Plants that move engine blocks, castings, car body sections and full pallets between machines need an arm that does this all day from one spot on the floor. The product is a floor-mounted six-axis industrial robot arm for heavy payloads. It picks up on one side, swings round and sets down on the other, often high up. Grippers are long, so the load's centre lies well ahead of the tool face.

The arm is bolted to a levelled floor indoors, among dust and splashing coolant. Its controller stands in a separate cabinet, fed with 380 V three-phase, and plugs in at the base. When power fails, nothing may sink. Staff must then be able to free one joint at a time from floor level to release a trapped person or load. The wrist takes most of the knocks, so a plant fitter must be able to exchange it as a tested unit.

| Need | Target or limit |
|---|---|
| Yearly volume | 300 |
| Payload | 280 kg, centre up to 300 mm ahead of the tool face and 100 mm off its axis |
| Reach, base axis to wrist centre | 2,851 mm |
| Speed | base, shoulder, elbow at least 90°/s; wrist axes at least 130°/s |
| Motion | base a full circle; wrist bend at least ±110° |
| Repeatability | ±0.2 mm |
| Mass | at most 1,900 kg |
| Height, upper arm upright and forearm level | at most 2,700 mm |
| Base with its sockets | at most 1,000 x 750 mm |
| Tool face | ISO 9409-1-200 |
| Protection | IP54 |
| Power loss | every joint holds the full load; each can be freed alone |
| End stops on base, shoulder and elbow | stop the full load at full speed |
| Wrist exchange | as a unit, without opening its gearing |

The designer's answer:

**What the load does to each joint**

The payload weighs 280 × 9.81 = 2.75 kN. Its centre can lie 230 + 300 = 530 mm beyond the wrist's bend axis, or 539 mm with the sideways offset. That is 1.48 kN m at J5, and the wrist's own 84 kg adds roughly 0.07.

With the arm stretched level, the load is 3.02 m from the shoulder: 8.3 kN m. The links add about 9.5 kN m, by estimate. At the base the static tilting moment is about 20 kN m, and I allow 30 for acceleration.

**Dividing the reach**

The shoulder stands 330 mm ahead of the base axis and 705 mm high. The lower arm is 1,255 mm. The wrist centre is √(1,231² + 295²) = 1,266 mm from the elbow. Together they make 2,851 mm, and the parked height is 705 + 1,255 + 490 = 2,450 mm. Without the offset, a lower arm longer by 330 mm would park at 2,780 mm, over the limit.

**Carrying 18 kN m at the shoulder**

| Choice | Option | Result |
|---|---|---|
| Shoulder balance | none | 18 kN m against 9.6 from the motor |
| | counterweight on a 0.7 m tail | 9,800 / (9.81 × 0.7) = 1,430 kg; breaks the mass limit |
| | **spring balancer** | 9.8 kN m with the arm level |
| Base cables | outside loop | has to wrap a full circle and can snag |
| | **through a hollow reducer** | ±180° of twist over 1,050 mm |
| Wrist drives | motors at the elbow, nested shafts | fill the cable bore and couple the axes |
| | **motors in the fork and tilt housing** | no coupling; the wrist comes off whole |

The balancer pulls a pin on the lower arm, 225 mm from J2. From upright to level its rod moves 269 mm. Four nested springs have rates of about 31 + 19 + 11 + 5 = 66 N/mm, so the pull rises from 28 to 46 kN. With the arm level the lever is 212 mm: 46 × 0.212 = 9.8 kN m. If the outer spring gave nothing, J2 would have to hold about 12.5 kN m. The brake of the J1 and J3 motors would hold 55 × 235 = 12.9 kN m there, and with people near, 3% to spare is too little. So J2's motor has a brake of at least 72 N m, which makes it 40 mm longer. It holds 72 × 235 = 16.9 kN m, 35% more than needed, and would do so even if the links' moment were 40% above my estimate.

**Six drives from two motor sizes**

J1 to J3 share a 7.5 kW motor (48 N m), at J2 with the stronger brake, and J4 to J6 a 3 kW motor (14.3 N m). The reducers are cycloidal units, whose own bearings carry the joints; J5 has one more bearing on its far side. I take 85% efficiency for a reducer and 98% for each gear mesh.

| Axis | Ratio | Static need, kN m | Motor gives | Reducer rating | Speed |
|---|---|---|---|---|---|
| J1 | 176 | acceleration only | 7.0 | 4.9 | 110°/s |
| J2 | 235 | 8.0 (estimate) | 9.6 | 7.0 | 100°/s |
| J3 | 235 | 7.5 with a level forearm (estimate) | 9.6 | 4.9 | 100°/s |
| J4 | 146 | 1.55 | 1.74 | 1.96 | 170°/s |
| J5 | 149 | 1.55 | 1.74 | 1.6 | 145°/s |
| J6 | 102 | 0.27 | 1.24 | 1.22 | 200°/s |

J2 turns its motor at 100 / 6 × 235 = 3,917 rpm, under its 4,000 limit. J4 needs 4,140 of 4,500 rpm. At full stretch the loaded arm has about 5,800 kg m² about J1, by estimate. The reducer's peak of 12.25 kN m gives 2.1 rad/s², so top speed takes at least 0.9 s.

J3 is the tight one. The next reducer has a 395 mm rim and does not go into the 360 mm elbow barrel. I keep the barrel for now, but reducer life stays open: at a constant 7.5 kN m and a mean of 5 rpm it is 6,000 × 15 / 5 × (4.9 / 7.5)^(10/3), or about 4,400 h. The buyer has yet to give the load cycle and the hours wanted. If they ask for more, the barrel must grow to take the next reducer.

**Turning a full circle and still having a stop**

A fixed pin behind the base would meet the turret's dog about 6° short of 180° on either side. So the pin stands on a slider that the dog pushes 38 mm either way, and the buffer lands at 181°. J2 and J3 have polyurethane blocks on the lower arm. J5 has one in each scoop of the fork.

The J1 buffer has 140 cm³ and takes about 0.6 kJ, the arm at 26% of top speed with its load at the tool face. Full speed with the load 300 mm further out would ask ½ × 5,800 × 1.92² = 10.7 kJ, or more than two litres of polyurethane on each side. There is no room for that behind the collar. The controller's monitored limits must brake the arm first. The stops must still be able to do it alone: all three need absorbers with a longer stroke, sized for full speed, the load furthest out and the motor still pushing. The base needs more room behind its collar, and in the longer overrun at either end of J2 the balancer must still clear the arm and its springs must not close solid.

**A wrist that folds and comes off**

The J5 motor lies across the forearm, behind the fork's cheeks, and drives through three gears under an oval cover. The J6 motor lies in the tilt housing. Scoops in the fork at ±130° let the wrist fold to ±125°. Ten M12 bolts hold the fork to the neck from outside, and two plugged leads lie under the cable cover. The neck is 174 mm outside and 144 mm inside. The payload bends it with 2.75 kN × 1,195 mm / 274,600 mm³ = 12 MPa, so strength does not set its size.

**Pieces at 300 a year**

Sand casting suits these closed, ribbed shapes at this volume. It asks for draft, cores with prints and 3 mm or more of stock on machined faces.

| Pieces | Material | Process |
|---|---|---|
| Base | cast iron | sand cast, milled |
| Turret, motor bell, lower arm, elbow, neck, tilt housing, balancer barrel and head, stop keeper | ductile iron | sand cast, milled |
| Fork, oval covers | aluminium A356 | sand cast, milled |
| Flat covers, connector plate, gland plates | mild steel S235 | laser cut; J4 motor cover and connector plate also tapped |
| Gaskets, grommets | NBR | cut from sheet |
| Cable tubes, piston, piston rod, guide tube | S355 | turned; rod and guide tube chromed |
| Spring seat, spring guide | S355 | laser cut; turned |
| Tool flange, pins, shafts, rod eye | 42CrMo4 | turned, milled |
| Stop slider | C45 | milled |
| Cable liner | acetal | turned |
| Balancer springs | spring steel | coiled, peened |
| Brake board | FR4 | etched, populated |

The fork is aluminium; in iron it would weigh about 2.6 times as much, far out on J3. Motors, reducers, ground gears, bearings, seals, buffers and connectors are bought.

**Cables and brakes**

The harness rises through the J1 tube and loops over the shoulder into the hollow lower arm. It loops again behind the elbow and passes through the J4 tube. Glands grip it at both ends of the J1 twist. The openings let finished plugs through, so the harness is laid in complete.

Each brake has its own release button at the back of the base. Diodes on the brake board keep one button from opening another brake. Any loaded joint but J1 can sink or swing while its button is held, so a hoist must carry the arm and its load first. In a power failure the cabinet has no 24 V, so each arm comes with a 24 V battery of 7 A h, kept on its own charger. Once the cabinet is locked off, it plugs into the wrist power socket at the base, in place of the cabinet's cable. J2's brake draws the most, 1.5 A, so the battery can hold any one brake open for about four hours.

**Building and servicing it**

1. Fit the J1 stop, then the turret with its reducer. Bolt the carrier from below.
2. Add the J2 drive and lower arm, then the elbow with J3 and J4, then the neck.
3. Build, grease and run the wrist on the bench, and bolt it on.
4. Close the balancer in a press and hang it on its trunnion pins. Two jack screws push its rod out to the arm's pin against 28 kN.
5. Lay in the harness, close the covers and set the zeros with 8 mm gauge pins.

**Check against the brief**

| Target | Verdict |
|---|---|
| 300 a year | the processes suit it; capacity isn't shown, and the hours per arm must be worked out |
| Payload 280 kg | met on motor torque at every axis; J2 and J3 exceed their reducers' 6,000 h ratings, so their life is not settled |
| Reach | met, 2,851 mm |
| Speed | the motors' top speeds allow 100°/s and 145°/s at the slowest, against 90 and 130; not shown under full load: at 90°/s J2 asks 8.0 × 1.57 / 0.85 = 14.8 kW of its 7.5 kW motor, and at 130°/s J4 and J5 each ask about 1.55 × 2.27 / 0.82 = 4.3 kW of their 3 kW motors. The maker's curves must give 40 N m at 3,525 rpm and 13 N m at 3,230 rpm, or the motors must be larger |
| Motion | met, ±180° and ±125° |
| Repeatability | to be tested |
| Mass | met, 1,634 kg design mass; the links add up to an estimated 1,708 kg, under 1,900 |
| Height | met, 2,450 mm of 2,700 |
| Base | met, about 860 x 630 mm of 1,000 x 750, with three sockets for the 380 V cabinet, which isn't in the model |
| Tool face | met: 250 mm flange, 200 mm hole circle |
| IP54 | to be tested |
| Power loss | holding met, by 35% at J2 even if its outer spring breaks: brakes hold 16.9 kN m at J2, 12.9 at J3, 2.6 at J4, 2.7 at J5, 1.8 at J6, all above the static needs, and J1 bears no weight; freeing met: six separate buttons, with 24 V from the cabinet or from the battery that comes with the arm |
| End stops | missed: with the load at the tool face they take 26%, 31% and 43% of top speed at J1, J2 and J3, and less with it further out |
| Wrist exchange | met: ten bolts, and two sockets to unplug and unscrew under the cable cover |

Weak spots still to be settled:
- J3 at full load with a level forearm runs at 7.5 / 4.9 = 1.53 times its reducer's rating. J2 reaches 8.0 / 7.0 = 1.14 times.
- The springs work at an estimated 760 to 780 MPa in shear, so their fatigue life must be tested.
- In a hard crash the J1 stop pin bends and has to be renewed. The longer absorber must keep the force under the 135 kN at which it bends.

The model that follows doesn't have the longer absorbers yet, and its release waits for them.

design.py (build123d, millimetres) builds the pieces and their assembly, and ends with product, the parts list, where each made piece names the folder of its shop programs. Part 1 of 5:

FILE: design.py
import functools
import math
from collections import namedtuple

from build123d import *


# ---------------------------------------------------------------- axes
SHOULDER_X, SHOULDER_Z = 330, 705  # J2 from the middle of the base
ARM_LENGTH = 1255  # J2 to J3
ELBOW_RISE = 295  # J3 up to the forearm's line
FOREARM_LENGTH = 1231  # J3 forward to J5
WRIST_LENGTH = 230  # J5 to the face of the tool flange
RANGES = {"J1": (-180, 180), "J2": (-60, 90), "J3": (-120, 65), "J4": (-200, 200), "J5": (-125, 125), "J6": (-360, 360)}
J2_AT = Vector(SHOULDER_X, 0, SHOULDER_Z)
J3_AT = J2_AT + Vector(0, 0, ARM_LENGTH)
J5_AT = J3_AT + Vector(FOREARM_LENGTH, 0, ELBOW_RISE)

# ---------------------------------------------------------------- shop standards
STOCK = 3  # machining stock on castings
DRAFT = 1.5
EDGE_R, LIP_R, BLEND_R = 5, 3, 14  # of the castings: open edges, thin rims, and where a box grows out of a dome
DRILL_POINT, JIG_POINT, NO_POINT = 140, 118, 180  # of the mill's drills, the drill jig's, and flat ones
PLAY, TIGHT = 0.06, 0.03  # on the diameter: of a pilot in its seat, and of a bearing's seat under its ring
CLOSE, SLIDING = 0.03, 0.02  # the same: of the pilots that centre the J2 motor, and of a seat over a ring that is pushed in by hand
SPIGOT_UNDER = 0.16  # taken off a milled spigot that only guides
LEAD_IN, LEAD_ANGLE = 0.8, 30  # the chamfer of a bore's mouth, a side
PASSAGE = 5  # a milled bore is so much wider than the rim that passes through it
DOWEL_LONG, GAUGE_D = {8: 20, 10: 30, 16: 40}, 8  # at an axis's zero, the pins of a gauge drop into a pair of reamed holes
DOWEL_UNDER, DOWEL_LAND = 0.1, 1.5  # a stepped dowel's head is so much under its hole; the width of a diamond head's two lands
SHEET, PLATE_THICK = 3.04, 6.35
GASKET, SEATED = 1, 0.8  # as cut, and under its cover
PX, NX, PY, NY, PZ, NZ = (Vector(v) for v in ((1, 0, 0), (-1, 0, 0), (0, 1, 0), (0, -1, 0), (0, 0, 1), (0, 0, -1)))
CUT = Mode.SUBTRACT
ON_FLOOR = (Align.CENTER, Align.CENTER, Align.MIN)
Metric = namedtuple("Metric", "pitch core clear head key")
METRIC = {3: Metric(0.5, 2.5, 3.4, 5.5, 2.5), 4: Metric(0.7, 3.3, 4.5, 7, 3), 5: Metric(0.8, 4.2, 5.5, 8.5, 4), 6: Metric(1, 5, 6.6, 10, 5),
          8: Metric(1.25, 6.8, 9, 13, 6), 10: Metric(1.5, 8.5, 11, 16, 8), 12: Metric(1.75, 10.2, 13.5, 18, 10), 16: Metric(2, 14, 17.5, 24, 14)}

# ---------------------------------------------------------------- bought drives, z from the output face or the mounting face inward
Motor = namedtuple("Motor", "side notch length flange pilot circle bolt shaft shaft_length key brake encoder box corner kg rated peak holds")
BIG_MOTOR = Motor(180, 34, 350, 20, 114.3, 200, 12, 35, 79, (10, 8, 56), 245, 310, (50, 56, 32, 236), 118, 36, 48, 120, 55)
SHOULDER_MOTOR = BIG_MOTOR._replace(length=390, encoder=350, kg=40, holds="at least 72")  # that of J2: its longer brake holds the arm even if the outer spring breaks
SMALL_MOTOR = Motor(130, 24, 205, 12, 110, 145, 8, 22, 50, (6, 6, 32), 135, 175, (22, 30, 17, 37), 81.5, 11, 14.3, 43, 18)
Reducer = namedtuple("Reducer", "output body rim length rim_from rim_to case_circle case_count case_bolt out_circle out_count out_bolt bore ratio model kg rated")
RV1 = Reducer(372, 416, 486, 155, 101, 133, 444, 24, 12, 290, 18, 16, 138, 37.34, "500C hollow, for a tilting moment of 30 kN m, its centre gear on a ball bearing 61824", 125, 4900)
RV2 = Reducer(315, 353, 395, 170, 75, 110, 374, 16, 12, 216, 15, 16, 58, 235, "700N", 102, 7000)
RV3 = Reducer(250, 284, 325, 137, 30, 62, 305, 16, 12, 190, 12, 16, 58, 235, "500N", 57, 4900)
RV4 = Reducer(236, 268, 316, 120, 60, 85, 292, 16, 10, 120, 12, 12, 82, 34.86, "200C hollow, for a tilting moment of 6.5 kN m, its centre gear on a ball bearing 61815", 42, 1960)
RV5 = Reducer(172, 202, 238, 106, 94, 106, 222, 12, 10, 130, 12, 12, 44, 81, "160N, its input on two ball bearings 6006", 22, 1600)
RV6 = Reducer(156, 186, 221, 80, 23, 45, 203, 16, 8, 102, 12, 12, 36, 102, "125N", 14, 1225)
REDUCER_PEAK, REDUCER_PASSES, MESH_PASSES = 2.5, 0.85, 0.98  # peak over rated torque; efficiencies
OUTPUT_PROUD = 6  # the carrier stands out of its case
MODULE, BACKLASH = 2, 0.12
TEETH = {"J1 pinion": 28, "J1 wheel": 132, "J4 pinion": 21, "J4 wheel": 88, "J5 pinion": 38, "J5 idler": 110, "J5 wheel": 70}


def centres(a, b):
    return MODULE * (TEETH[a] + TEETH[b]) / 2


# ---------------------------------------------------------------- hard stops
# The controller's monitored limits brake each axis within its range; the stops back them up. Polyurethane takes 4.5 to 5 J a cm3 over its stroke.
# J1: 0.6 kJ over 36 mm, the loaded arm at 26% of top speed. The drive's peak is 43 kN, 410 MPa in the pin. From 135 kN the pin bends, before the keeper yields, and is renewed.
# J2: 0.55 kJ over 20 mm, 31% of top speed; the drive's peak is 69 kN, 22 MPa. J3: 0.26 kJ over 20 mm, 43%; the loaded forearm rests with 20 MPa, and the drive's peak gives 38.
Buffer = namedtuple("Buffer", "long wide high screw pitch")  # a block on a steel plate, with two sunk screws
BUFFER1, BUFFER2, BUFFER3 = (63, 45), Buffer(56, 56, 40, 6, 32), Buffer(48, 34, 40, 5, 28)  # that of J1 is round and cellular
BUFFER5 = Buffer(36, 30, 25, 5, 20)  # one lies in each scoop of the fork, and meets the tilt housing just past the range
BUFFER_STUD, BUFFER_PLATE = (10, 1.5, 10), 4
# ---------------------------------------------------------------- base
FOOT_X, FOOT_Y, FOOT_TOP, FOOT_CLIP = 320, 310, 32, 20
FOOT_RELIEF = (145, 110, 10)  # half widths and depth of the cross between the four pads
ANCHORS, ANCHOR_D = ((212, 270), (280, 262)), 22
DOME = ((281, 52), (273, 94), (261, 138), (244, 175), (222, 203))  # radius, height
DOME_INSIDE = ((262, 40), (257, 82), (249, 116), (240, 137), (226, 150))
NECK_R, COLLAR_R, COLLAR_FROM, BASE_TOP = 222, 243, 243, 286
DECK_UNDER, TUBE1_SEAT, J1_FACE = DOME_INSIDE[-1][1], 170, 190  # the deck carries 20 kN m at full reach
BOTTOM_D, BOTTOM_SEAT, BOTTOM_THICK = 564, 13, 1.9  # the cover under the dome
DUCT_AT, DUCT_D, BATTERY_AT = Vector(-284, 0, 106), 88, Vector(0, -276, 74)  # the cables' window, and the battery's wall
SIDE_BOX = (115, -311, 12, 188)  # half length, face, bottom, top
REAR_X, REAR_Y, REAR_TOP, REAR_KNEE, REAR_WALL = -504, 250, 204, -355, 17
ZERO_LUG_AT, ZERO_LUG_R = 278, 18  # the turret's lug is the dog of the J1 stop too
STOP1_AT, KEEPER_HALF, KEEPER_HIGH = Vector(-287, 0, 208), (42, 142), 78
SLIDER_SIZE, SLIDER_PIN, SLIDER_TRAVEL = (63.5, 57.15, 64), (30, 100), 38  # the dog pushes it to either end, where its buffer lands at 181 degrees
# ---------------------------------------------------------------- turret
SKIRT_R, SKIRT_FROM, SKIRT_TOP = 262, 289, 360
DRUM_R, DRUM_TOP, ROOF_UNDER, HUB_R, HUB_TOP = 211, 410, 394, 88, 434
M1_ANGLE, M1_FACE, PEDESTAL_D, PEDESTAL_TOP = 100, 488, 104, 463
M1_AT = Vector(centres("J1 pinion", "J1 wheel"), 0, M1_FACE).rotate(Axis.Z, M1_ANGLE)
DISC_R, DISC_FRONT, DISC_BACK = 218, -62, 85
J2_FACE, M2_FACE, BELL_FLANGE = -100, 158, 15
HORN_THICK, HORN_GAP = 48, 197  # the gap is from the balancer's middle
PIN_CAP, PIN_FLANGE = (100, 10), 10  # the end cap over a trunnion pin, and the pin's flange under it
# ---------------------------------------------------------------- balancer
BALANCER_Y = -150
TRUNNION = Vector(-408, BALANCER_Y, 706)
CRANK_R, CRANK_ANGLE = 225, 177
BARREL_R, BARREL_WALL, BARREL_BACK = 168, 14, -343
HEAD_HALF, HEAD_FLAT, HEAD_FROM, HEAD_SEAM, HEAD_FRONT = 180, 100, 293, 323, 357
HEAD_SWEEP = 20  # on its way into the lower arm's relief, the head passes so much nearer to J2
# ---------------------------------------------------------------- lower arm
ARM_INNER, ARM_OUTER, ARM_WALL = -95, -290, 15
ARM_ROWS = (  # height over J2; half width at the inner face, front and back; half width at the outer edge
    (-150, 106, 106, 88), (-75, 170, 168, 147), (0, 196, 186, 167), (100, 225, 194, 186), (175, 232, 190, 182), (246, 227, 179, 171),
    (330, 216, 168, 160), (455, 193, 162, 155), (600, 173, 161, 154), (800, 161, 160, 153), (1000, 159, 159, 152), (ARM_LENGTH, 158, 158, 151))
ARM_HEEL = (184, 176)  # below J2 at the inner face and at the outer edge
ARM_CROWN = ((-200, -255), (-105, -288), (-25, -314), (60, -338), (140, -346), (240, -334), (340, -326), (455, -333), (790, -357), (990, -368),
             (1090, -367), (1180, -338), (1260, -306), (1340, -275), (1430, -246))  # height, outer face
ARM_RIDGE = ((-200, -400), (-30, -385), (110, -370), (237, -346), (335, -328), (455, -333), (790, -357), (990, -369), (1140, -388), (1430, -420))
ARM_FLAT, ARM_BEVEL = 80, 36  # half width of the ridge, and the angle at which the bevels fall from it
ARM_BACK = ((290, ARM_INNER), (455, -108), (800, -152), (1060, -181))  # height, inner face
ARM_TOP_FACE, J3_FACE = -181, -186
HUB2_BORE, HUB2_FLOOR, HUB3_BORE, HUB3_FLOOR = (152, 176, 9), -168, 136, -234
LEDGE = (6, 10)  # round each hub's cover: wide and high
LUG_R, LUG_THICK, LUG_GAP = 42, 30, 46
# ---------------------------------------------------------------- elbow housing, from J3
ELBOW_R, ELBOW_FRONT, ELBOW_BACK, ELBOW_WALL, M3_FACE = 180, -137, 12, 14, 50
ELBOW_ROWS = (  # back and throat of each section (x, z), half width, fullness (0.552 is round)
    ((-136, -78), (140, -78), 112, 0.91), ((-176, 40), (208, -12), 127, 0.9), ((-178, 176), (236, 34), 144, 0.88), ((-124, 300), (254, 68), 158, 0.8),
    ((-22, 395), (274, 92), 168, 0.7), ((112, 449), (298, 106), 175, 0.61), ((240, 471), (326, 113), 179, 0.56), ((360, 475), (360, 115), 180, 0.552))
DRUM4_R, BULKHEAD, BULKHEAD_THICK, RING4_R, RING4_FROM, RING4_TO = 180, 260, 26, 171, 360, 445
J4_FACE = 445
M4_AT = Vector(BULKHEAD, centres("J4 pinion", "J4 wheel"), ELBOW_RISE)
M4_BOX_BACK, M4_BOX_Y, M4_BOX_HALF, M4_BOX_WALL, M4_BOX_RIM = 10, (28, 182), 86, 8, 12  # the box that houses the J4 motor: its face, and its inside
STOP3_R, STOP3_HALF, STOP3_FACES, STOP3_PLINTH = 220, 24, (-177, -171), -148  # the two J3 stop blocks, and the plinth of the front one
STOP3_BLOCKS, STOP3_MEETS, STOP3_Y = (31.5, 152), (69, -121), -157  # the angles of their middles, the values of J3 at which they meet the arm's buffers, and the middle of those
# ---------------------------------------------------------------- forearm: the neck from J3, the fork from J5
COLLAR4_R, NECK_FROM, COLLAR4_TO, NECK4_R, NECK_BORE, NECK_FLARE, NECK_TO, TUBE_R = 138, 440, 520, 87, 72, 655, 752, 122
FORK_REAR, FORK_BULKHEAD = NECK_TO - FOREARM_LENGTH, -452
OVAL_BACK, OVAL_R, OVAL_BACK_R, OVAL_RIM = -345, 156, 125, 23
NEAR_OUT, NEAR_FLOOR, NEAR_IN, FAR_IN, FAR_FLOOR, FAR_OUT, FAR_R = -200, -176, -150, 114, 128, 164, 123
COVER_HIGH, COVER_SLOPE, FAR_COVER_HIGH, FAR_COVER_SLOPE, COVER_WALL = 49, 39, 30, 26, 6
CROTCH = -160
SCOOP_ANGLE, SCOOP_R, SCOOP_FLOOR, SCOOP_LONG = 130, 129, 127, 300  # the scoops let the wrist fold back; their flat floors are so far from their axes
SCOOP_WALL, STOP5_R = 19, 164  # behind each scoop, and the middle of its buffer
J5_FACE, M5_FACE = -86, -160
IDLER_X = -centres("J5 idler", "J5 wheel")
M5_X = IDLER_X - centres("J5 pinion", "J5 idler")
# ---------------------------------------------------------------- wrist, from J5
TILT_R, TILT_HUB_R, TILT_NEAR, TILT_FAR, TILT_BACK, TILT_HALF, TILT_ROOM = 111, 118, -146, 108, -121, 84, 69
J6_FACE, M6_FACE = 200, 88
FLANGE_D, FLANGE_THICK, FLANGE_CIRCLE, FLANGE_RECESS = 250, 26, 200, 125  # ISO 9409-1-200-6-M12, with five more threads
# ---------------------------------------------------------------- bearings and seals: bore, outside, width
TUBE1_D, TUBE4_D = 100, 60
BEARING1, SEAL1, BEARING4, SEAL4 = (120, 150, 16), (TUBE1_D, 120, 12), (75, 95, 10), (TUBE4_D, 75, 8)
IDLER_BEARING, SUPPORT_BEARING, EYE_BEARING, TRUNNION_BUSH = (25, 52, 15), (65, 100, 18), (40, 62, 22), (50, 55, 25)
CORD, MOTOR_CORD = 2, 3  # O-rings, squeezed by a quarter
Wave = namedtuple("Wave", "outside wide strip waves free fitted newtons")
WAVE1, WAVE4 = Wave(149, 7, 0.8, 6, 7.2, 4, 400), Wave(94, 5, 0.6, 5, 5.6, 3, 200)  # each presses a centre gear, through the housing's bearing, on the reducer's own
# ---------------------------------------------------------------- harness
SLEEVE_D, CLAMP_SIZE, CLAMP_SCREWS = 50, (86, 30, 66), [(33, 0), (-33, 0)]  # DIN 3015-1, group 6
ENTRY_SIZE, ENTRY_SCREWS, ENTRY_WINDOW = (53, 73, 10), (44, 64), (36, 56)  # the flange in which a sleeve ends on the lower arm: half sizes, and its thickness
GROMMET, GROMMET_SEATED = 8, 6.8  # as cut, and between the plates of its gland
GLAND_HIGH = GROMMET_SEATED + 2 * PLATE_THICK
COUPLER_SCREWS = [(-26, 9), (-26, -9)]  # of the socket for a wrist motor's lead


# ================================================================ features
Seat = namedtuple("Seat", "name at up d high cored boss", defaults=(0, 0))  # a round floor at 'at', open toward 'up'; cored: hollow before; boss: left standing
Flat = namedtuple("Flat", "name at up long wide high corner turn", defaults=(0, 0))  # a faced pad, or with round corners a pocket
Lead = namedtuple("Lead", "name at up d deep boss", defaults=(False,))  # the chamfer at the mouth of a bore so deep, or at the tip of a spigot
Scallops = namedtuple("Scallops", "name at up places d deep")  # cut from the side, so that their roofs lie level with 'at'
Holes = namedtuple("Holes", "name at up d deep tap thread point lead", defaults=(0, 0, DRILL_POINT, 0.5))  # lead: metal above the point named


def across(at, up):
    """The plane at 'at' that looks toward 'up'; its x is the piece's x, or y if it looks along x."""
    return Plane(at, x_dir=PY if abs(up.X) > 0.9 else PX, z_dir=up)


def polar(radius, angle):
    return radius * math.cos(math.radians(angle)), radius * math.sin(math.radians(angle))


def spots(at, up, places):
    return [across(at, up).from_local_coords(p) for p in places]


def circle_of(d, count, start=None):
    return [polar(d / 2, (180 / count if start is None else start) + 360 * k / count) for k in range(count)]


def groups_of(d, count, step, start=0):
    """Three groups of bolts, which leave room for a reducer's three cranks between them."""
    each = count // 3
    return [polar(d / 2, start + 120 * g + step * (k - (each - 1) / 2)) for g in range(3) for k in range(each)]


def corners(x, y):
    return [(x, y), (-x, y), (-x, -y), (x, -y)]


def about(at, places):
    return [(at[0] + x, at[1] + y) for x, y in places]


def tapped(name, at, up, size, thread, pitch=None, lead=0.5):
    pitch = pitch or METRIC[size].pitch
    core = METRIC[size].core if size in METRIC and pitch == METRIC[size].pitch else size - pitch
    return Holes(name, at, up, core, thread + 2 * pitch, (size, pitch), thread, lead=lead)


def clear(name, at, up, size, deep):
    return Holes(name, at, up, METRIC[size].clear, deep + 1)


def dowelled(name, at, up, d):
    return Holes(f"{name} dowel", at, up, d, DOWEL_LONG[d] / 2 + 1)


def gauged(axis, at, up, deep=12):
    return Holes(f"{axis} gauge seat", [at], up, GAUGE_D, deep)


def led(seat, mouth=None):
    """A seat, and the lead-in that lies so far over its floor."""
    mouth = mouth or seat.high
    return seat, Lead(seat.name, seat.at + seat.up * mouth, seat.up, seat.boss or seat.d, mouth, seat.boss > 0)


def spotface(name, at, up, d, high):
    return Holes(name, at, up, d, 0, point=NO_POINT, lead=high)


def block(x, y, z, mode=Mode.ADD):
    add(Solid.make_box(abs(x[1] - x[0]), abs(y[1] - y[0]), abs(z[1] - z[0]), Plane((min(x), min(y), min(z)))), mode=mode)


def drum(at, up, d, high, mode=Mode.ADD, draft=0):
    tip = d / 2 - high * math.tan(math.radians(draft))
    add(Solid.make_cone(d / 2, tip, high, across(at, up)) if draft else Solid.make_cylinder(d / 2, high, across(at, up)), mode=mode)


def outline(plane, points, round_by=0):
    area = sum(a[0] * b[1] - a[1] * b[0] for a, b in zip(points, [*points[1:], points[0]]))
    with BuildSketch(plane) as shape:
        Polygon(*(points if area > 0 else points[::-1]), align=None)
        if round_by:
            fillet(vertices(), round_by)
    return shape.sketch


def slot_of(plane, long, wide, turn=0):
    with BuildSketch(plane) as shape:
        SlotOverall(long, wide, rotation=turn)
    return shape.sketch


def oval(plane, back, back_r, front_r):
    """Two circles, at 'back' and at 0 along x, and their tangents."""
    lean = math.degrees(math.asin((front_r - back_r) / -back))
    (bx, by), (fx, fy) = polar(back_r, 90 + lean), polar(front_r, 90 + lean)
    with BuildSketch(plane) as shape:
        with BuildLine():
            ThreePointArc((fx, -fy), (front_r, 0), (fx, fy))
            Line((fx, fy), (back + bx, by))
            ThreePointArc((back + bx, by), (back - back_r, 0), (back + bx, -by))
            Line((back + bx, -by), (fx, -fy))
        make_face()
    return shape.sketch


def motor_bolts(motor):
    return circle_of(motor.circle, 4)


def side_at(y):
    """The side view at y: its x is the piece's x, its y the piece's z, and it looks toward -y."""
    return Plane.XZ.offset(-y)


def turned(points, mode=Mode.ADD, at=Plane.XY):
    """Revolves an outline of (radius, height) about the plane's z."""
    revolve(outline(Plane(at.origin, x_dir=at.x_dir, z_dir=-at.y_dir), points), Axis(at.origin, at.z_dir), mode=mode)


def hole_shape(holes, lead):
    r, deep = holes.d / 2, holes.deep
    mouth = [(holes.tap[0] / 2, lead), (holes.tap[0] / 2, -holes.thread), (r, -holes.thread)] if holes.tap else [(r, lead)]
    with BuildPart() as hole:
        turned([(0, lead), *mouth, (r, -deep), (0, -deep - r * math.tan(math.radians(90 - holes.point / 2)))])
    return hole.part


def plan_of(flat):
    return Plane(across(flat.at, flat.up).location * Rot(0, 0, flat.turn))


def lead_shape(lead):
    r, way, rise = lead.d / 2, -1 if lead.boss else 1, 1 / math.tan(math.radians(LEAD_ANGLE))
    low, high = -(LEAD_IN + 0.3) * rise, 0.3 * rise
    return lathed([(r - way * 0.3, low), (r + way * (LEAD_IN + 0.3), high), (r - way * 0.3, high)])


def cutters(features):
    shapes = []
    for f in features:
        if isinstance(f, Seat):
            shapes.append(across(f.at, f.up) * lathed(ring(f.boss, f.d, 0, f.high)))
        elif isinstance(f, Flat):
            plan = outline(plan_of(f), corners(f.long / 2, f.wide / 2), f.corner)
            shapes.append(Solid.extrude(plan.face(), f.up * f.high))
        elif isinstance(f, Lead):
            shapes.append(across(f.at, f.up) * lead_shape(f))
        elif isinstance(f, Scallops):
            shapes += [Solid.make_cylinder(f.d / 2, f.deep, across(p, -f.up)) for p in spots(f.at, f.up, f.places)]
        else:
            hole = hole_shape(f, f.lead)
            shapes += [across(p, f.up) * hole for p in f.at]
    return shapes


def machined(blank, features):
    with BuildPart() as piece:
        add(blank)
        for kind in ((Seat, Flat, Scallops), Lead, Holes):
            if shapes := cutters([f for f in features if isinstance(f, kind)]):
                add(shapes, mode=CUT)
    return piece.part


def eased(points, by=0.5):
    """An outline of (radius, height) with its square outside corners chamfered."""
    sense = math.copysign(1, sum(a[0] * b[1] - a[1] * b[0] for a, b in zip(points, [*points[1:], points[0]])))
    out = []
    for before, at, after in zip([points[-1], *points], points, [*points[1:], points[0]]):
        u, v = Vector(at) - Vector(before), Vector(after) - Vector(at)
        if at[0] > 0 and sense * u.normalized().cross(v.normalized()).Z > 0.99 and min(u.length, v.length) > 2.2 * by:
            out += [tuple(p)[:2] for p in (Vector(at) - u.normalized() * by, Vector(at) + v.normalized() * by)]
        else:
            out.append(at)
    return out


def lathed(profile, features=()):
    with BuildPart() as piece:
        turned(profile)
    return machined(piece.part, features) if features else piece.part


def ring(bore, outside, start, end):
    return [(bore / 2, start), (outside / 2, start), (outside / 2, end), (bore / 2, end)]


def cored(outer, room):
    with BuildPart() as casting:
        add(outer)
        add(room, mode=CUT)
    return casting.part


# ================================================================ base
BASE_PAD, BOX_STOCK = Vector(-458, REAR_Y + 20, 118), 5.8
J1_LEDGE, J1_BOLT_ROOM = J1_FACE + 5, 276
DRAIN1, DRAIN1_R = Vector(0, 252, 170), 114  # the J1 grease leaves through the carrier and the deck


@functools.cache
def base_outer():
    x, y, clip = FOOT_X, FOOT_Y, FOOT_CLIP
    half, face, bottom, top = SIDE_BOX
    with BuildPart() as base:
        rim = [(x, clip - y), (x, y - clip), (x - clip, y), (clip - x, y), (-x, y - clip), (-x, clip - y), (clip - x, -y), (x - clip, -y)]
        extrude(outline(Plane.XY.offset(FOOT_TOP), rim), -FOOT_TOP - STOCK, taper=DRAFT)
        for wide, long in ((FOOT_RELIEF[0], 2 * y), (2 * x, FOOT_RELIEF[1])):
            extrude(outline(Plane.XY.offset(-STOCK), corners(wide, long)), STOCK + FOOT_RELIEF[2], taper=5, mode=CUT)
        with BuildSketch(Plane.XZ):
            with BuildLine():
                Polyline(DOME[-1], (NECK_R - 1, COLLAR_FROM), (COLLAR_R, COLLAR_FROM), (COLLAR_R - 1, BASE_TOP + STOCK), (0, BASE_TOP + STOCK), (0, FOOT_TOP), (300, FOOT_TOP))
                RadiusArc((300, FOOT_TOP), DOME[0], 24)
                Spline(*DOME)
            make_face()
        revolve(axis=Axis.Z)
        # side box, blended into the dome
        with BuildPart():
            extrude(outline(Plane.XY.offset(bottom), [(-half - 1, face - BOX_STOCK), (half + 1, face - BOX_STOCK), (half + 1, -150), (-half - 1, -150)]), top - bottom, taper=DRAFT / 1.4)
            fillet(faces().sort_by(Axis.Z)[-1].edges().filter_by(Axis.Y), LIP_R)
        fillet([e for e in edges(Select.LAST) if e.geom_type not in (GeomType.LINE, GeomType.ELLIPSE) and (e @ 0.5).Y > face and (e @ 0.5).Z > FOOT_TOP + 1], BLEND_R)
        extrude(slot_of(Plane((ZERO_LUG_AT - 26, 0, BASE_TOP + STOCK)), 80, 30), 76, NZ)  # zero lug
        drum(DRAIN1, NY, 36, 30)
        # connector box, with a rim along each side of its sloping roof
        plan = [(REAR_X - BOX_STOCK, REAR_Y + 2), (REAR_KNEE, REAR_Y + 2), (-250, 195), (-130, 195)]
        with BuildPart():
            extrude(outline(Plane.XY.offset(FOOT_TOP), plan + [(a, -b) for a, b in plan[::-1]]), REAR_TOP + 9 - FOOT_TOP, taper=DRAFT / 1.4)
            extrude(outline(side_at(300), [(REAR_KNEE, REAR_TOP + 9), (-100, REAR_TOP + 9), (-100, 170)]), 600, NY, mode=CUT)
            sunk = [(REAR_X + 26, REAR_Y - 22), (REAR_KNEE - 5, REAR_Y - 22), (-255, 172), (-100, 172)]
            extrude(outline(Plane.XY.offset(REAR_TOP + 10), sunk + [(a, -b) for a, b in sunk[::-1]]), -24, taper=20, mode=CUT)
        for side in (1, -1):
            extrude(outline(Plane.XY.offset(REAR_TOP), [(-492, side * 246), (-415, side * 246), (-415, side * 222), (-492, side * 222)], 5), 32, PZ, taper=12)
            extrude(outline(Plane.XY.offset(REAR_TOP - 16), [(-500, side * 118), (-462, side * 118), (-462, side * 66), (-500, side * 66)], 8), 47, PZ, taper=6)
            extrude(slot_of(across(Vector(BASE_PAD.X, side * (REAR_Y - 8), BASE_PAD.Z), side * PY), 106, 34, 90), BASE_PAD.Y - REAR_Y + 8)
        rear, half = STOP1_AT.X - KEEPER_HALF[0], KEEPER_HALF[1] + 1
        extrude(outline(Plane.XY.offset(STOP1_AT.Z + STOCK), [(rear, half), (rear, -half), (-150, -half), (-150, half)], 8), 30, NZ)  # plinth of the J1 stop
        seat, case = RV1.output / 2 - STOCK, RV1.body / 2 + 4
        turned([(0, J1_FACE + STOCK), (seat - 1, J1_FACE + STOCK), (seat, J1_LEDGE + STOCK), (case, J1_LEDGE + STOCK), (case + 1, J1_BOLT_ROOM + STOCK), (230, J1_BOLT_ROOM + STOCK),
                (231, BASE_TOP + 5), (0, BASE_TOP + 5)], CUT)
    return base.part


@functools.cache
def base_room():
    half, face, bottom, top = SIDE_BOX
    y = REAR_Y - REAR_WALL
    with BuildPart() as room:
        plan = [(REAR_X - 50, y), (REAR_KNEE - 5, y), (-255, 176), (-150, 176)]
        extrude(outline(Plane.XY.offset(FOOT_TOP + REAR_WALL), plan + [(a, -b) for a, b in plan[::-1]], 10), 124)
        extrude(outline(across(Vector(0, face - 45, (FOOT_TOP + top) / 2), PY), corners(half - 20, 60), 16), 160)
        block((DUCT_AT.X + 9, 200), (-270, 270), (DECK_UNDER, 200), CUT)
        with BuildSketch(Plane.XZ):
            with BuildLine():
                Polyline(DOME_INSIDE[-1], (68, DECK_UNDER), (67, TUBE1_SEAT - STOCK), (45, TUBE1_SEAT - STOCK), (44, BASE_TOP + 30), (0, BASE_TOP + 30), (0, -45), (260, -45), DOME_INSIDE[0])
                Spline(*DOME_INSIDE)
            make_face()
        revolve(axis=Axis.Z)
        block((-half, half), (BATTERY_AT.Y, BATTERY_AT.Y + 18), (44, BATTERY_AT.Z + 24), CUT)
        block((DUCT_AT.X, DUCT_AT.X + 18), (-REAR_Y, REAR_Y), (44, 180), CUT)  # it closes the connector box
        drum(DUCT_AT - PX * 3, PX, DUCT_D, 24)
        extrude(outline(side_at(70), [(-264, 100), (-236, 100), (-236, 182), (-264, 182)], 8), 140, NY)  # it evens the wall under the plinth
    return room.part


SIDE_COVER_AT = Vector(0, SIDE_BOX[1], (SIDE_BOX[2] + SIDE_BOX[3]) / 2)
SIDE_SCREWS = corners(104, 78)
PLATE_AT = Vector(REAR_X, 0, 112)
PLATE_SCREWS = [(y, z) for y in (-228, -76, 76, 228) for z in (-71, 71)]
J1_OUT_BOLTS, J1_OUT_DOWELS = circle_of(RV1.out_circle, RV1.out_count, 0), [(100, 0)]
TUBE1_SCREWS = circle_of(120, 4)
BATTERY_SCREWS = [(46, 0), (-46, 0)]
BOTTOM_SCREWS, J1_GLAND, J1_GLAND_SCREWS = circle_of(BOTTOM_D - 20, 12), (54, 63), corners(44, 53)
KEEPER_ENDS = KEEPER_HALF[1] - 15
KEEPER_SCREWS, KEEPER_DOWELS = corners(25, KEEPER_ENDS), [(0, KEEPER_ENDS), (0, -KEEPER_ENDS)]
DECK_FACE = PZ * (DECK_UNDER + 2)
ANCHOR_AT = [Vector(a, b, FOOT_TOP) for x, y in ANCHORS for a, b in corners(x, y)]
BASE_CUTS = [
    Flat("foot pads", Vector(), NZ, 2 * FOOT_X + 10, 2 * FOOT_Y + 16, 2 * STOCK + 1),
    Seat("bottom cover seat", PZ * BOTTOM_SEAT, NZ, BOTTOM_D + 2, BOTTOM_SEAT + 1, 516),
    Seat("bolt face under the deck", DECK_FACE, NZ, RV1.out_circle + 40, 3, 130),
    Seat("cable tube seat", PZ * TUBE1_SEAT, NZ, 142, TUBE1_SEAT - DECK_FACE.Z, 86),
    *led(Seat("cable tube bore", PZ * (J1_FACE + STOCK + 1), NZ, TUBE1_D + PLAY, J1_FACE + STOCK + 1 - TUBE1_SEAT, 86)),
    Seat("collar top", Vector(0, 0, BASE_TOP), PZ, 600, STOCK + 1, 456),
    Seat("room for the case bolts", PZ * J1_BOLT_ROOM, PZ, RV1.case_circle + 24, BASE_TOP - J1_BOLT_ROOM, 422),
    Seat("ledge", PZ * J1_LEDGE, PZ, RV1.body + PASSAGE, STOCK + 1, 360),
    *led(Seat("carrier seat", Vector(0, 0, J1_FACE), PZ, RV1.output + PLAY, J1_LEDGE - J1_FACE, 80)),
    Flat("keeper seat", STOP1_AT, PZ, 2 * KEEPER_HALF[1] + 4, 2 * KEEPER_HALF[0] + 1, STOCK + 1, turn=90),
    Flat("side cover seat", SIDE_COVER_AT, NY, 250, 190, BOX_STOCK + 1),
    Flat("connector plate seat", PLATE_AT + Vector(0, 0, 10), NX, 2 * REAR_Y + 20, 230, BOX_STOCK + 1),
    clear("carrier bolts", spots(Vector(0, 0, J1_FACE), PZ, J1_OUT_BOLTS), PZ, RV1.out_bolt, J1_FACE - DECK_FACE.Z),
    Holes("anchor bolts", ANCHOR_AT, PZ, ANCHOR_D, FOOT_TOP + 1),
    dowelled("carrier", spots(PZ * J1_FACE, PZ, J1_OUT_DOWELS), PZ, 10),
    Holes("floor dowels", [Vector(x, -200, 0) for x in (280, -280)], NZ, 12, 20),
    gauged("J1", Vector(ZERO_LUG_AT, 0, BASE_TOP), PZ, 74),
    Holes("drain", [Vector(0, DRAIN1_R, J1_FACE)], PZ, 12, J1_FACE - DRAIN1.Z),
    tapped("drain plug", [DRAIN1], PY, 16, 13, 1.5)._replace(deep=DRAIN1.Y - DRAIN1_R + 4, point=JIG_POINT),
    tapped("keeper screws", spots(STOP1_AT, PZ, KEEPER_SCREWS), PZ, 12, 24),
    dowelled("keeper", spots(STOP1_AT, PZ, KEEPER_DOWELS), PZ, 16),
    tapped("bottom cover screws", spots(PZ * BOTTOM_SEAT, NZ, BOTTOM_SCREWS), NZ, 6, 12),
    tapped("gland screws", [DUCT_AT + Vector(0, y, z) for z, y in J1_GLAND_SCREWS], NX, 6, 13),
    tapped("cable tube screws", spots(PZ * TUBE1_SEAT, NZ, TUBE1_SCREWS), NZ, 6, 13),
    tapped("earth screw", [DECK_FACE + NY * 100], NZ, 5, 9),
    tapped("battery screws", spots(BATTERY_AT, NY, BATTERY_SCREWS), NY, 4, 10),
    tapped("side cover screws", spots(SIDE_COVER_AT, NY, SIDE_SCREWS), NY, 6, 13),
    tapped("connector plate screws", spots(PLATE_AT, NX, PLATE_SCREWS), NX, 6, 13),
    *(tapped("accessory pad", spots(Vector(BASE_PAD.X, s * BASE_PAD.Y, BASE_PAD.Z), s * PY, [(0, 31), (0, -31)]), s * PY, 12, 20) for s in (1, -1)),
]


def make_base():
    return machined(cored(base_outer(), base_room()), BASE_CUTS)


# ================================================================ J1 stop, from its seat on the base
KEEPER_ROOM = (SLIDER_SIZE[0] / 2 + 1.25, SLIDER_SIZE[1] / 2 + SLIDER_TRAVEL + BUFFER1[1], SLIDER_SIZE[2] + 1.5)  # half sizes under its roof, and its height
KEEPER_GRIP, KEEPER_DRAFT = 59, 1.2
KEEPER_CUTS = [
    Flat("foot", Vector(), NZ, 2 * KEEPER_HALF[1] + 4, 2 * KEEPER_HALF[0] + 4, STOCK + 1, turn=90),
    dowelled("base", spots(Vector(), NZ, KEEPER_DOWELS), NZ, 16),
    spotface("screw heads", spots(PZ * KEEPER_GRIP, PZ, KEEPER_SCREWS), PZ, 20, KEEPER_HIGH - KEEPER_GRIP + 1),
    clear("screws", spots(PZ * KEEPER_GRIP, PZ, KEEPER_SCREWS), PZ, 12, KEEPER_GRIP),
]
SLIDER_CUTS = [
    *led(Seat("pin bore", NZ, PZ, SLIDER_PIN[0], SLIDER_SIZE[2] + 1)),
    *(tapped("buffer", [side * (SLIDER_SIZE[1] / 2) + PZ * (SLIDER_SIZE[2] / 2)], side, BUFFER_STUD[0], 18) for side in (PY, NY)),
]


@functools.cache
def keeper_outer():
    with BuildPart() as keeper:
        extrude(outline(Plane.XY.offset(-STOCK), corners(*KEEPER_HALF), 8), KEEPER_HIGH + STOCK, taper=KEEPER_DRAFT)
        fillet(faces().sort_by(Axis.Z)[-1].edges(), 2)
    return keeper.part


@functools.cache
def keeper_room():
    """A hood over the slider, with a slot for the pin's whole stroke."""
    half_wide, half_long, high = KEEPER_ROOM
    with BuildPart() as room:
        extrude(outline(Plane.XY.offset(high), corners(half_wide, half_long), 4), high + STOCK, NZ, taper=-KEEPER_DRAFT)
        fillet(faces().sort_by(Axis.Z)[-1].edges(), 2)
        extrude(faces().sort_by(Axis.Z)[0], 25, taper=5)  # the core's print
        extrude(slot_of(Plane.XY.offset(high), 2 * (SLIDER_TRAVEL + 0.8 * BUFFER1[1]) + SLIDER_PIN[0] + 4, SLIDER_PIN[0] + 4, 90), KEEPER_HIGH - high + 15, taper=KEEPER_DRAFT)
    return room.part


def make_stop_keeper():
    return machined(cored(keeper_outer(), keeper_room()), KEEPER_CUTS)


def slider_blank():
    with BuildPart() as slider:
        Box(*SLIDER_SIZE, align=ON_FLOOR)
    return slider.part


def make_stop_slider():
    return machined(slider_blank(), SLIDER_CUTS)


STOP_PIN = eased(ring(0, SLIDER_PIN[0] + 0.06, 0, SLIDER_PIN[1] - 1), 1)


def make_stop_pin():
    return lathed(STOP_PIN)


# ================================================================ turret
HORN_TIP_R, HORN_FRONT = 66, ((-306, 702), (-241, 652), (-176, 585), (-112, 503), (-70, 440), (-40, 392), (8, 352), (80, 312))
HORN_REAR = ((-426, 624), (-381, 550), (-342, 476), (-306, 410), (-260, 312))
FAR_HORN_FRONT = (*HORN_FRONT[:2], (-232, 560), (-231, 490), (-222, 440), (-150, 400), (-120, 312))
FAR_HORN_REAR = (HORN_REAR[0], (-388, 550), (-360, 476), (-328, 400), HORN_REAR[-1])  # it is deeper behind the web
LEG_BACK, BUTTRESS, BUTTRESS_THICK = 151, ((DISC_BACK, 530), (108, 450), (150, DRUM_TOP + 1)), 50  # the buttress stands on the leg's far side
LEG_BLEND_R = 250  # the leg's back runs into the disc without a notch
HAUNCH, HAUNCH_ANGLES = ((140, ROOF_UNDER), (152, 360), (197, 354), (197, ROOF_UNDER)), (-40, 65)  # inside the drum, it carries the upright's leg
CRADLE = ((-395, 510), (-382, 448), (-340, 390), (-266, 315))  # the near horn's outer face as it curves in to the skirt (y, z)
PROW = ((541, 650), (516, 572), (460, 498), (354, 400), (244, 315))  # the front of the upright, from the disc down to the skirt
PROW_LIP = (32, 322, 72, 30, 12)  # angle and height of its middle; long, wide and thick
NEAR_HORN_Y, FAR_HORN_Y = BALANCER_Y - HORN_GAP - HORN_THICK, BALANCER_Y + HORN_GAP + HORN_THICK
HORN_PADS = [Vector(x, NEAR_HORN_Y - 4, 447) for x in (-292, -149)]
TRUNNION_D = TRUNNION_BUSH[0]
STOP_ANGLES, STOP_MEETS, STOP_BACKS = (-29, 154), (90.5, -60.5), (-15, -30)  # the faces of the two J2 stop blocks, the leans at which the arm's buffers meet them, and their far sides
STOP_R, STOP_Y = 255, -63  # the middle of those buffers
STOP_TIPS = [angle + lean for angle, lean in zip(STOP_ANGLES, STOP_MEETS)]
STOP_FRONT, STOP_OUT = STOP_Y - BUFFER2.wide / 2, STOP_R + BUFFER2.long / 2
ZERO2_R, ZERO2_ANGLE = 238, sum(STOP_TIPS) / 2  # the J2 gauge goes through a lug on the disc into the middle of the arm's stop lug
CLAMP2_AT = Vector(100, 18, SHOULDER_Z)  # the pad of the harness clamp


def stop_plane(y, angle, at=J2_AT):
    """A side view at y, with its origin on J2 and its x at that angle."""
    x, z = polar(1, angle)
    return Plane(at + PY * y, x_dir=(x, 0, z), z_dir=NY)


ZERO2_AT = stop_plane(-1, ZERO2_ANGLE).from_local_coords((ZERO2_R, 0))


def horn_side(y, front, rear):
    tip = lambda angle: Vector(TRUNNION.X, TRUNNION.Z) + Vector(*polar(HORN_TIP_R, angle))
    with BuildSketch(side_at(y)) as shape:
        with BuildLine():
            ThreePointArc(tip(205), tip(130), tip(58))
            Spline(tip(58), *front)
            Line(front[-1], rear[-1])
            Spline(tip(205), *rear)
        make_face()
    return shape.sketch

@functools.cache
def turret_outer():
    with BuildPart() as turret:
        turned([(0, SKIRT_FROM - STOCK), (SKIRT_R, SKIRT_FROM - STOCK), (SKIRT_R - 2, SKIRT_TOP), (DRUM_R + 1, SKIRT_TOP), (DRUM_R, DRUM_TOP), (HUB_R + 1, DRUM_TOP), (HUB_R, HUB_TOP + STOCK), (0, HUB_TOP + STOCK)])
        fillet([e for e in turret.edges().filter_by(GeomType.CIRCLE) if e.center().Z > SKIRT_FROM], 7)
        # near horn: its side view, cut to the curve of the cradle
        with BuildPart():
            extrude(horn_side(NEAR_HORN_Y - 5, HORN_FRONT, HORN_REAR), 260, PY)
            with BuildSketch(Plane.YZ.offset(-600)):
                with BuildLine():
                    inner = [(NEAR_HORN_Y + HORN_THICK, 510), (-332, 458), (-296, 412), (-225, 352)]
                    Polyline(inner[0], (inner[0][0], 800), (NEAR_HORN_Y, 800), CRADLE[0])
                    Spline(*CRADLE, tangents=((0, -1), (1, -1)))
                    Polyline(CRADLE[-1], (-170, 315), (-170, 352), inner[-1])
                    Spline(*inner, tangents=((0, -1), (1, -0.7)))
                make_face()
            extrude(amount=800, mode=Mode.INTERSECT)
            outside = Shell([f for f in faces() if f.normal_at().Y < -0.5])
            fillet([e for e in outside.edges() if abs((e @ 1 - e @ 0).Z) > 1], EDGE_R)
        extrude(horn_side(FAR_HORN_Y, FAR_HORN_FRONT, FAR_HORN_REAR), HORN_THICK, NY)
        # web and floor that tie the horns together
        web = [(-330, 476), (-90, 476), (-50, 486), (-28, 530), (FAR_HORN_Y - 20, 530), (FAR_HORN_Y - 20, 317), (-255, 317), (-345, 420)]
        extrude(outline(Plane.YZ.offset(-258), web), 22, NX)
        block((-270, -100), (-250, FAR_HORN_Y - 10), (316, 340))
        extrude(outline(side_at(FAR_HORN_Y - 2), [(-260, 330), (-260, 480), (-215, 456), (-80, 456), (-80, 330)]), 20, NY)  # rib to the pedestal
        for pad in HORN_PADS:
            extrude(slot_of(across(pad, NY), 80, 24, 90), 50, PY, taper=-4)
        # upright: the disc, its prow and the ribbed leg under it
        drum(J2_AT + PY * DISC_FRONT, PY, 2 * DISC_R, DISC_BACK + STOCK - DISC_FRONT)
        drum(J2_AT + PY * DISC_FRONT, NY, 2 * 186, 29)
        with BuildPart():
            with BuildSketch(side_at(-160)):
                with BuildLine():
                    lining = [(x - 13, z + 11) for x, z in PROW]
                    Spline(*PROW)
                    Polyline(PROW[-1], (190, 315), (190, 326), lining[-1])
                    Spline(*lining)
                    Line(lining[0], PROW[0])
                make_face()
            extrude(amount=360, dir=PY)
            flare = [(DISC_FRONT + 1, 650), (DISC_FRONT + 1, 470), (-80, 400), (-112, 345), (-156, 310), (165, 310), (170, 480), (DISC_BACK + BELL_FLANGE, 586), (DISC_BACK + STOCK, 588), (DISC_BACK + STOCK, 650)]
            extrude(outline(Plane.YZ, flare), 600, PX, mode=Mode.INTERSECT)
        for side in (1, -1):  # the prow's edges run out in lips on the skirt
            with BuildPart():
                extrude(slot_of(Plane((*polar(SKIRT_R - 5, side * PROW_LIP[0]), PROW_LIP[1])), *PROW_LIP[2:4], 90 + side * PROW_LIP[0]), PROW_LIP[4])
                fillet(edges().filter_by(Plane.XY), LIP_R)
        extrude(outline(side_at(-20), [(LEG_BACK, 600), (LEG_BACK, 330), (252, 330), (349, 405), (454, 502), (505, 575)]), DISC_BACK + STOCK + 20, PY)
        fillet(edges().filter_by(Axis.Y).filter_by_position(Axis.X, LEG_BACK - 1, LEG_BACK + 1).sort_by(Axis.Z)[-1], LEG_BLEND_R)
        with BuildSketch(Plane.YZ.offset(LEG_BACK)):  # buttress on the leg's far side
            with BuildLine():
                Spline(*BUTTRESS, tangents=((0.1, -1), (1, -0.3)))
                Polyline(BUTTRESS[-1], (BUTTRESS[-1][0], SKIRT_TOP - 5), (BUTTRESS[0][0], SKIRT_TOP - 5), BUTTRESS[0])
            make_face()
        extrude(amount=BUTTRESS_THICK, dir=PX)
        extrude(outline(side_at(-40), [(232, 487), (232, 385), (355, 478)], 10), 96, PY, mode=CUT)
        extrude(outline(Plane.YZ.offset(140), [(4, 450), (62, 450), (62, 545), (4, 545)], 14), 46, PX, mode=CUT)
        for angle, back, tip, root in zip(STOP_ANGLES, STOP_BACKS, (-34, 18), (-70, 70)):  # J2 stop blocks, set back to clear the arm
            extrude(outline(stop_plane(STOP_FRONT, angle), [(200, 0), (STOP_OUT, 0), (STOP_OUT, tip), (200, root)], 3), back - STOP_FRONT, PY)
        boss = stop_plane(STOP_BACKS[0] - 10, STOP_ANGLES[0])
        drum(boss.from_local_coords((230, -1)), boss.y_dir, 17, 5, draft=10)
        # pedestal of the J1 motor
        drum(Vector(M1_AT.X, M1_AT.Y, SKIRT_TOP - 10), PZ, PEDESTAL_D + 16, PEDESTAL_TOP - SKIRT_TOP + 12, draft=2)
        extrude(outline(Plane((M1_AT.X, M1_AT.Y, PEDESTAL_TOP)), corners(91, 91), 14), M1_FACE + STOCK - PEDESTAL_TOP)
        extrude(slot_of(Plane((ZERO_LUG_AT - 14, 0, SKIRT_FROM - STOCK)), 2 * ZERO_LUG_R + 28, 2 * ZERO_LUG_R), 72)  # zero lug
        extrude(outline(side_at(ZERO2_AT.Y), about((ZERO2_AT.X, ZERO2_AT.Z - 16), corners(20, 28)), 3), 30, NY)  # its top is the foot in the first set-up
        extrude(outline(stop_plane(DISC_BACK - 4, 56), [(212, -42), (222, -30), (222, 30), (212, 42)], 2), 44, NY)
        block((CLAMP2_AT.X, CLAMP2_AT.X + 24), (CLAMP2_AT.Y - 46, CLAMP2_AT.Y + 46), (CLAMP2_AT.Z - 18, CLAMP2_AT.Z + 18))
        extrude(outline(Plane((GREASE1[0].X, GREASE1[0].Y, DRUM_TOP - 2)), corners(20, 14), 4), GREASE1[0].Z - DRUM_TOP + 2, taper=4)
        extrude(slot_of(Plane((*polar(232, -38), SKIRT_TOP - 2)), 52, 26, 52), 13, taper=15)  # blank pad on the skirt
    return turret.part


@functools.cache
def turret_room():
    rim1, rim2 = ((rv.rim + PASSAGE) / 2 - STOCK for rv in (RV1, RV2))
    with BuildPart() as room:
        turned([(0, 200), (rim1, 200), (rim1, J1_SEAT.Z - STOCK), (RV1.body / 2 - STOCK, J1_SEAT.Z - STOCK), (RV1.body / 2 - STOCK, J1_PILOT_TO + 1),
                (195, J1_PILOT_TO + 9), (195, ROOF_UNDER - 8), (187, ROOF_UNDER), (48, ROOF_UNDER), (48, HUB_TOP + 30), (0, HUB_TOP + 30)])
        revolve(outline(Plane.XZ.rotated((0, 0, HAUNCH_ANGLES[0])), HAUNCH), Axis.Z, HAUNCH_ANGLES[1] - HAUNCH_ANGLES[0], mode=CUT)
        drum(Vector(M1_AT.X, M1_AT.Y, ROOF_UNDER - 20), PZ, 76, 150)
        turned([(0, -140), (RV2.body / 2 - STOCK, -140), (RV2.body / 2 - STOCK, J2_SEAT.Y + STOCK), (rim2, J2_SEAT.Y + STOCK), (rim2, DISC_BACK + STOCK),
                (DISC_R + 4, DISC_BACK + STOCK), (DISC_R + 4, 400), (0, 400)], at=across(J2_AT, PY))
    return room.part


def case_dowel(rv, name, at, up):
    return dowelled(name, spots(at, up, [(rv.case_circle / 2, 0)]), up, 10 if rv.case_bolt > 10 else 8)


J1_SEAT, J1_PILOT_TO, J2_SEAT = PZ * (J1_FACE + RV1.rim_to), J1_FACE + RV1.length + 2, J2_AT + PY * (J2_FACE + RV2.rim_from)
J1_CASE_BOLTS = circle_of(RV1.case_circle, RV1.case_count)
J2_CASE_BOLTS = circle_of(RV2.case_circle, RV2.case_count)
BELL_SCREWS = circle_of(417, 12)
WAVE1_FLOOR = ROOF_UNDER + BEARING1[2] + WAVE1.fitted
GREASE1 = [Vector(*polar(150, 305), DRUM_TOP + 16), Vector(*polar(150, 205), DRUM_TOP)]
PIN_SEATS = [(TRUNNION + side * (HORN_GAP + HORN_THICK - PIN_CAP[1] - PIN_FLANGE), side) for side in (NY, PY)]
PIN_SCREWS = circle_of(74, 6)
TURRET_CUTS = [
    Seat("skirt", Vector(0, 0, SKIRT_FROM), NZ, 610, STOCK + 1, 478),
    Seat("J1 rim passage", J1_SEAT + NZ * STOCK, NZ, RV1.rim + PASSAGE, J1_SEAT.Z - STOCK - SKIRT_FROM, 482),
    Seat("J1 case seat", J1_SEAT, NZ, RV1.rim + PASSAGE, STOCK + 1, 404),
    *led(Seat("J1 case pilot", PZ * J1_PILOT_TO, NZ, RV1.body + PLAY, J1_PILOT_TO - J1_SEAT.Z, 408)),
    *led(Seat("bearing seat", PZ * WAVE1_FLOOR, NZ, BEARING1[1] + SLIDING, WAVE1_FLOOR - ROOF_UNDER + 1, 94), WAVE1_FLOOR - ROOF_UNDER),
    *led(Seat("seal bore", PZ * (WAVE1_FLOOR + SEAL1[2] + 1), NZ, SEAL1[1], SEAL1[2] + 1, 94)),
    Seat("tube clearance", Vector(0, 0, HUB_TOP + STOCK + 1), NZ, TUBE1_D + 4, STOCK + 9, 94),
    Flat("J1 motor seat", M1_AT, PZ, 196, 196, STOCK + 1, 31.5),
    *led(Seat("J1 motor pilot", M1_AT - PZ * 6, PZ, BIG_MOTOR.pilot + PLAY, 6, 74)),
    Flat("gland seat", Vector(-12, 0, HUB_TOP), PZ, 156, 2 * J1_GLAND[1] + 4, STOCK + 1, 31.5),
    Seat("bell seat", J2_AT + PY * DISC_BACK, PY, 2 * DISC_R + 4, STOCK + 1, 390),
    Seat("J2 rim passage", J2_SEAT + PY * STOCK, PY, RV2.rim + PASSAGE, DISC_BACK - J2_SEAT.Y - STOCK, 392),
    Seat("J2 case seat", J2_SEAT, PY, RV2.rim + PASSAGE, STOCK + 1, 344),
    *led(Seat("J2 case pilot", J2_AT + PY * -92, PY, RV2.body + PLAY, 92 + J2_SEAT.Y, 344)),
    tapped("J1 case bolts", spots(J1_SEAT, NZ, J1_CASE_BOLTS), NZ, RV1.case_bolt, 22),
    case_dowel(RV1, "J1 case", J1_SEAT, NZ),
    case_dowel(RV2, "J2 case", J2_SEAT, PY),
    gauged("J1", Vector(ZERO_LUG_AT, 0, SKIRT_FROM), NZ),
    gauged("J2", ZERO2_AT, PY, 31),
    tapped("clamp screws", spots(CLAMP2_AT, NX, CLAMP_SCREWS), NX, 6, 16),
    tapped("J1 motor screws", spots(M1_AT, PZ, motor_bolts(BIG_MOTOR)), PZ, BIG_MOTOR.bolt, 29),
    tapped("J2 case bolts", spots(J2_SEAT, PY, J2_CASE_BOLTS), PY, RV2.case_bolt, 23),
    tapped("bell screws", spots(J2_AT + PY * DISC_BACK, PY, BELL_SCREWS), PY, 8, 18),
    *(cut for at, side in PIN_SEATS for cut in (
        *led(Seat("trunnion bore", TRUNNION + side * (HORN_GAP - 1), side, TRUNNION_D, HORN_THICK + 2), HORN_THICK + 1 - PIN_CAP[1] - PIN_FLANGE),
        *led(Seat("pin flange seat", at, side, PIN_CAP[0], PIN_CAP[1] + PIN_FLANGE, TRUNNION_D)),
        tapped("pin screws", spots(at, side, PIN_SCREWS), side, 8, 18))),
    tapped("accessory pads", [pad + PZ * z for pad in HORN_PADS for z in (24, -24)], NY, 8, 14),
    tapped("gland screws", spots(PZ * HUB_TOP, PZ, J1_GLAND_SCREWS), PZ, 6, 13),
    tapped("grease ports", GREASE1, PZ, 10, 12, 1)._replace(deep=34),
]


def make_turret():
    return machined(cored(turret_outer(), turret_room()), TURRET_CUTS)


# ================================================================ balancer linkage
def crank_pin(lean=0):
    """Where the rod's pin stands when the lower arm leans forward by so much."""
    x, z = polar(CRANK_R, CRANK_ANGLE - lean)
    return J2_AT + Vector(x, BALANCER_Y, z)


def balancer_place(lean=0):
    reach = crank_pin(lean) - TRUNNION
    return Pos(TRUNNION) * Rot(0, -math.degrees(math.atan2(reach.Z, reach.X)), 0)


def octagon(more=0):
    half, flat = HEAD_HALF + more, HEAD_FLAT + more * math.tan(math.pi / 8)
    return [(half, flat), (flat, half), (-flat, half), (-half, flat), (-half, -flat), (-flat, -half), (flat, -half), (half, -flat)]


# ================================================================ lower arm, from J2
PIN_AT = crank_pin() - J2_AT
ARM_PADS = [Vector(0, -351, 432), Vector(0, -388, 983)]
HUB2_BOSS = [(-160, 82), (-126, 78), (-124, 0), (-118, -92), (-140, -92), (-160, -20)]  # it backs the lugs
ARM_WINDOWS = (Vector(0, ARM_INNER, 400), Vector(0, -154, 930))  # the pads through which the harness enters and leaves
ARM_EARTH = Vector(0, -308, ARM_WINDOWS[0].Z + 20)  # a boss inside, across from the window
ELBOW_AXIS, ZERO3_ANGLE = PZ * ARM_LENGTH, -65


def lug_faces(at, y, radius, angles, back):
    """The two faces of a stop lug: each lies so far back from the radial plane at its angle."""
    planes = [stop_plane(y, angle, at) for angle in sorted(angles)]
    return [Plane(p.from_local_coords((radius, way * back)), x_dir=p.x_dir, z_dir=p.y_dir * -way) for p, way in zip(planes, (1, -1))]


def lug_plan(faces, buffer, y):
    ends = [face.from_local_coords((way * (buffer.long / 2 + 1), 0)) for face, ways in zip(faces, ((-1, 1), (1, -1))) for way in ways]
    return outline(side_at(y), [(p.X, p.Z) for p in ends], 1)


def buffer_screws(buffer):
    return [(buffer.pitch / 2, 0), (-buffer.pitch / 2, 0)]


LUG2 = lug_faces(Vector(), STOP_Y, STOP_R, STOP_TIPS, BUFFER2.high)
LUG3 = lug_faces(ELBOW_AXIS, STOP3_Y, STOP3_R, [(angle - meets) % 360 for angle, meets in zip(STOP3_BLOCKS, STOP3_MEETS)], BUFFER3.high + STOP3_HALF)
LUG2_TOP, LUG3_TOP = STOP_Y + BUFFER2.wide / 2, STOP3_Y + BUFFER3.wide / 2


def arm_plan(y, inset):
    """The arm's side view at y: the flanks lean in from the inner face to the outer edge."""
    share = (y - ARM_INNER) / (ARM_OUTER - ARM_INNER)
    width = lambda inner, outer: inner + (outer - inner) * share - inset
    front = [(width(f, o), s) for s, f, b, o in ARM_ROWS]
    back = [(-width(b, o), s) for s, f, b, o in ARM_ROWS]
    points = [*back[::-1], (0, -width(*ARM_HEEL)), *front]
    heights = [s for s, *_ in ARM_ROWS]
    steps = [0, *(max(b - a, 100) for a, b in zip(heights, heights[1:]))]
    run = [110 + sum(steps[:k + 1]) for k in range(len(steps))]
    flank = Edge.make_spline([Vector(p) for p in points], [Vector(0, -1), Vector(0, 1)], parameters=[*(-t for t in run[::-1]), 0, *run], scale=False)
    top = Edge.make_three_point_arc(front[-1], (0, ARM_LENGTH + front[-1][0]), back[-1])
    return side_at(y) * Face(Wire([flank, top]))


def balancer_room(more):
    """What the balancer takes up when the arm leans right back and its buffer is squeezed to half."""
    lean = STOP_MEETS[1] - math.degrees(BUFFER2.high / 2 / STOP_R)
    with BuildPart() as room:
        extrude(outline(Plane.YZ.offset(BARREL_BACK), octagon(more)), HEAD_FRONT + HEAD_SWEEP + more - BARREL_BACK, PX)
    return Rot(0, -lean, 0) * Pos(-J2_AT) * balancer_place(lean) * room.part


def arm_body(inset):
    with BuildPart() as body:
        loft([arm_plan(ARM_INNER + 10, inset), arm_plan(-380, inset)], ruled=True)
        with BuildSketch(Plane.YZ):
            with BuildLine():
                crown = [(y + inset, s) for s, y in ARM_CROWN]
                back = [(y - inset, s) for s, y in ARM_BACK]
                Spline(*crown)
                Polyline(crown[-1], (back[-1][0], crown[-1][1]), back[-1])
                Spline(*back, tangents=((0, 1), (-0.1, 1)))
                Polyline(back[0], (back[0][0], crown[0][1]), crown[0])
            make_face()
        extrude(amount=300, both=True, mode=Mode.INTERSECT)
        for side in (1, -1):
            fall = Vector(side * math.cos(math.radians(ARM_BEVEL)), math.sin(math.radians(ARM_BEVEL)), 0)
            with BuildSketch(Plane.YZ.offset(side * (ARM_FLAT - 40)), mode=Mode.PRIVATE) as ridge:
                with BuildLine():
                    line = [(y + 1.25 * inset - 40 * math.tan(math.radians(ARM_BEVEL)), s) for s, y in ARM_RIDGE]
                    Spline(*line)
                    Polyline(line[-1], (-650, line[-1][1]), (-650, line[0][1]), line[0])
                make_face()
            extrude(ridge.sketch, 270, fall, mode=CUT)
        if not inset:
            flanks = [f for f in faces() if abs(f.normal_at().Y) < 0.1]
            fillet([e for f in flanks for e in f.edges() if max((e @ 0).Y, (e @ 1).Y) < HUB3_FLOOR], EDGE_R)
        add(balancer_room(3 + inset), mode=CUT)
    return body.part


def hub2_outline(y, more=0):
    with BuildSketch(side_at(y)) as shape:
        with Locations((0, HUB2_BORE[2])):
            Ellipse(HUB2_BORE[0] + more, HUB2_BORE[1] + more)
    return shape.sketch


def on_hub(at):
    """Whether a point lies on the wall of one of the two hubs' recesses."""
    return abs(math.hypot(at.X, at.Z - ARM_LENGTH) - HUB3_BORE) < 2.5 or abs(math.hypot(at.X / HUB2_BORE[0], (at.Z - HUB2_BORE[2]) / HUB2_BORE[1]) - 1) < 0.016
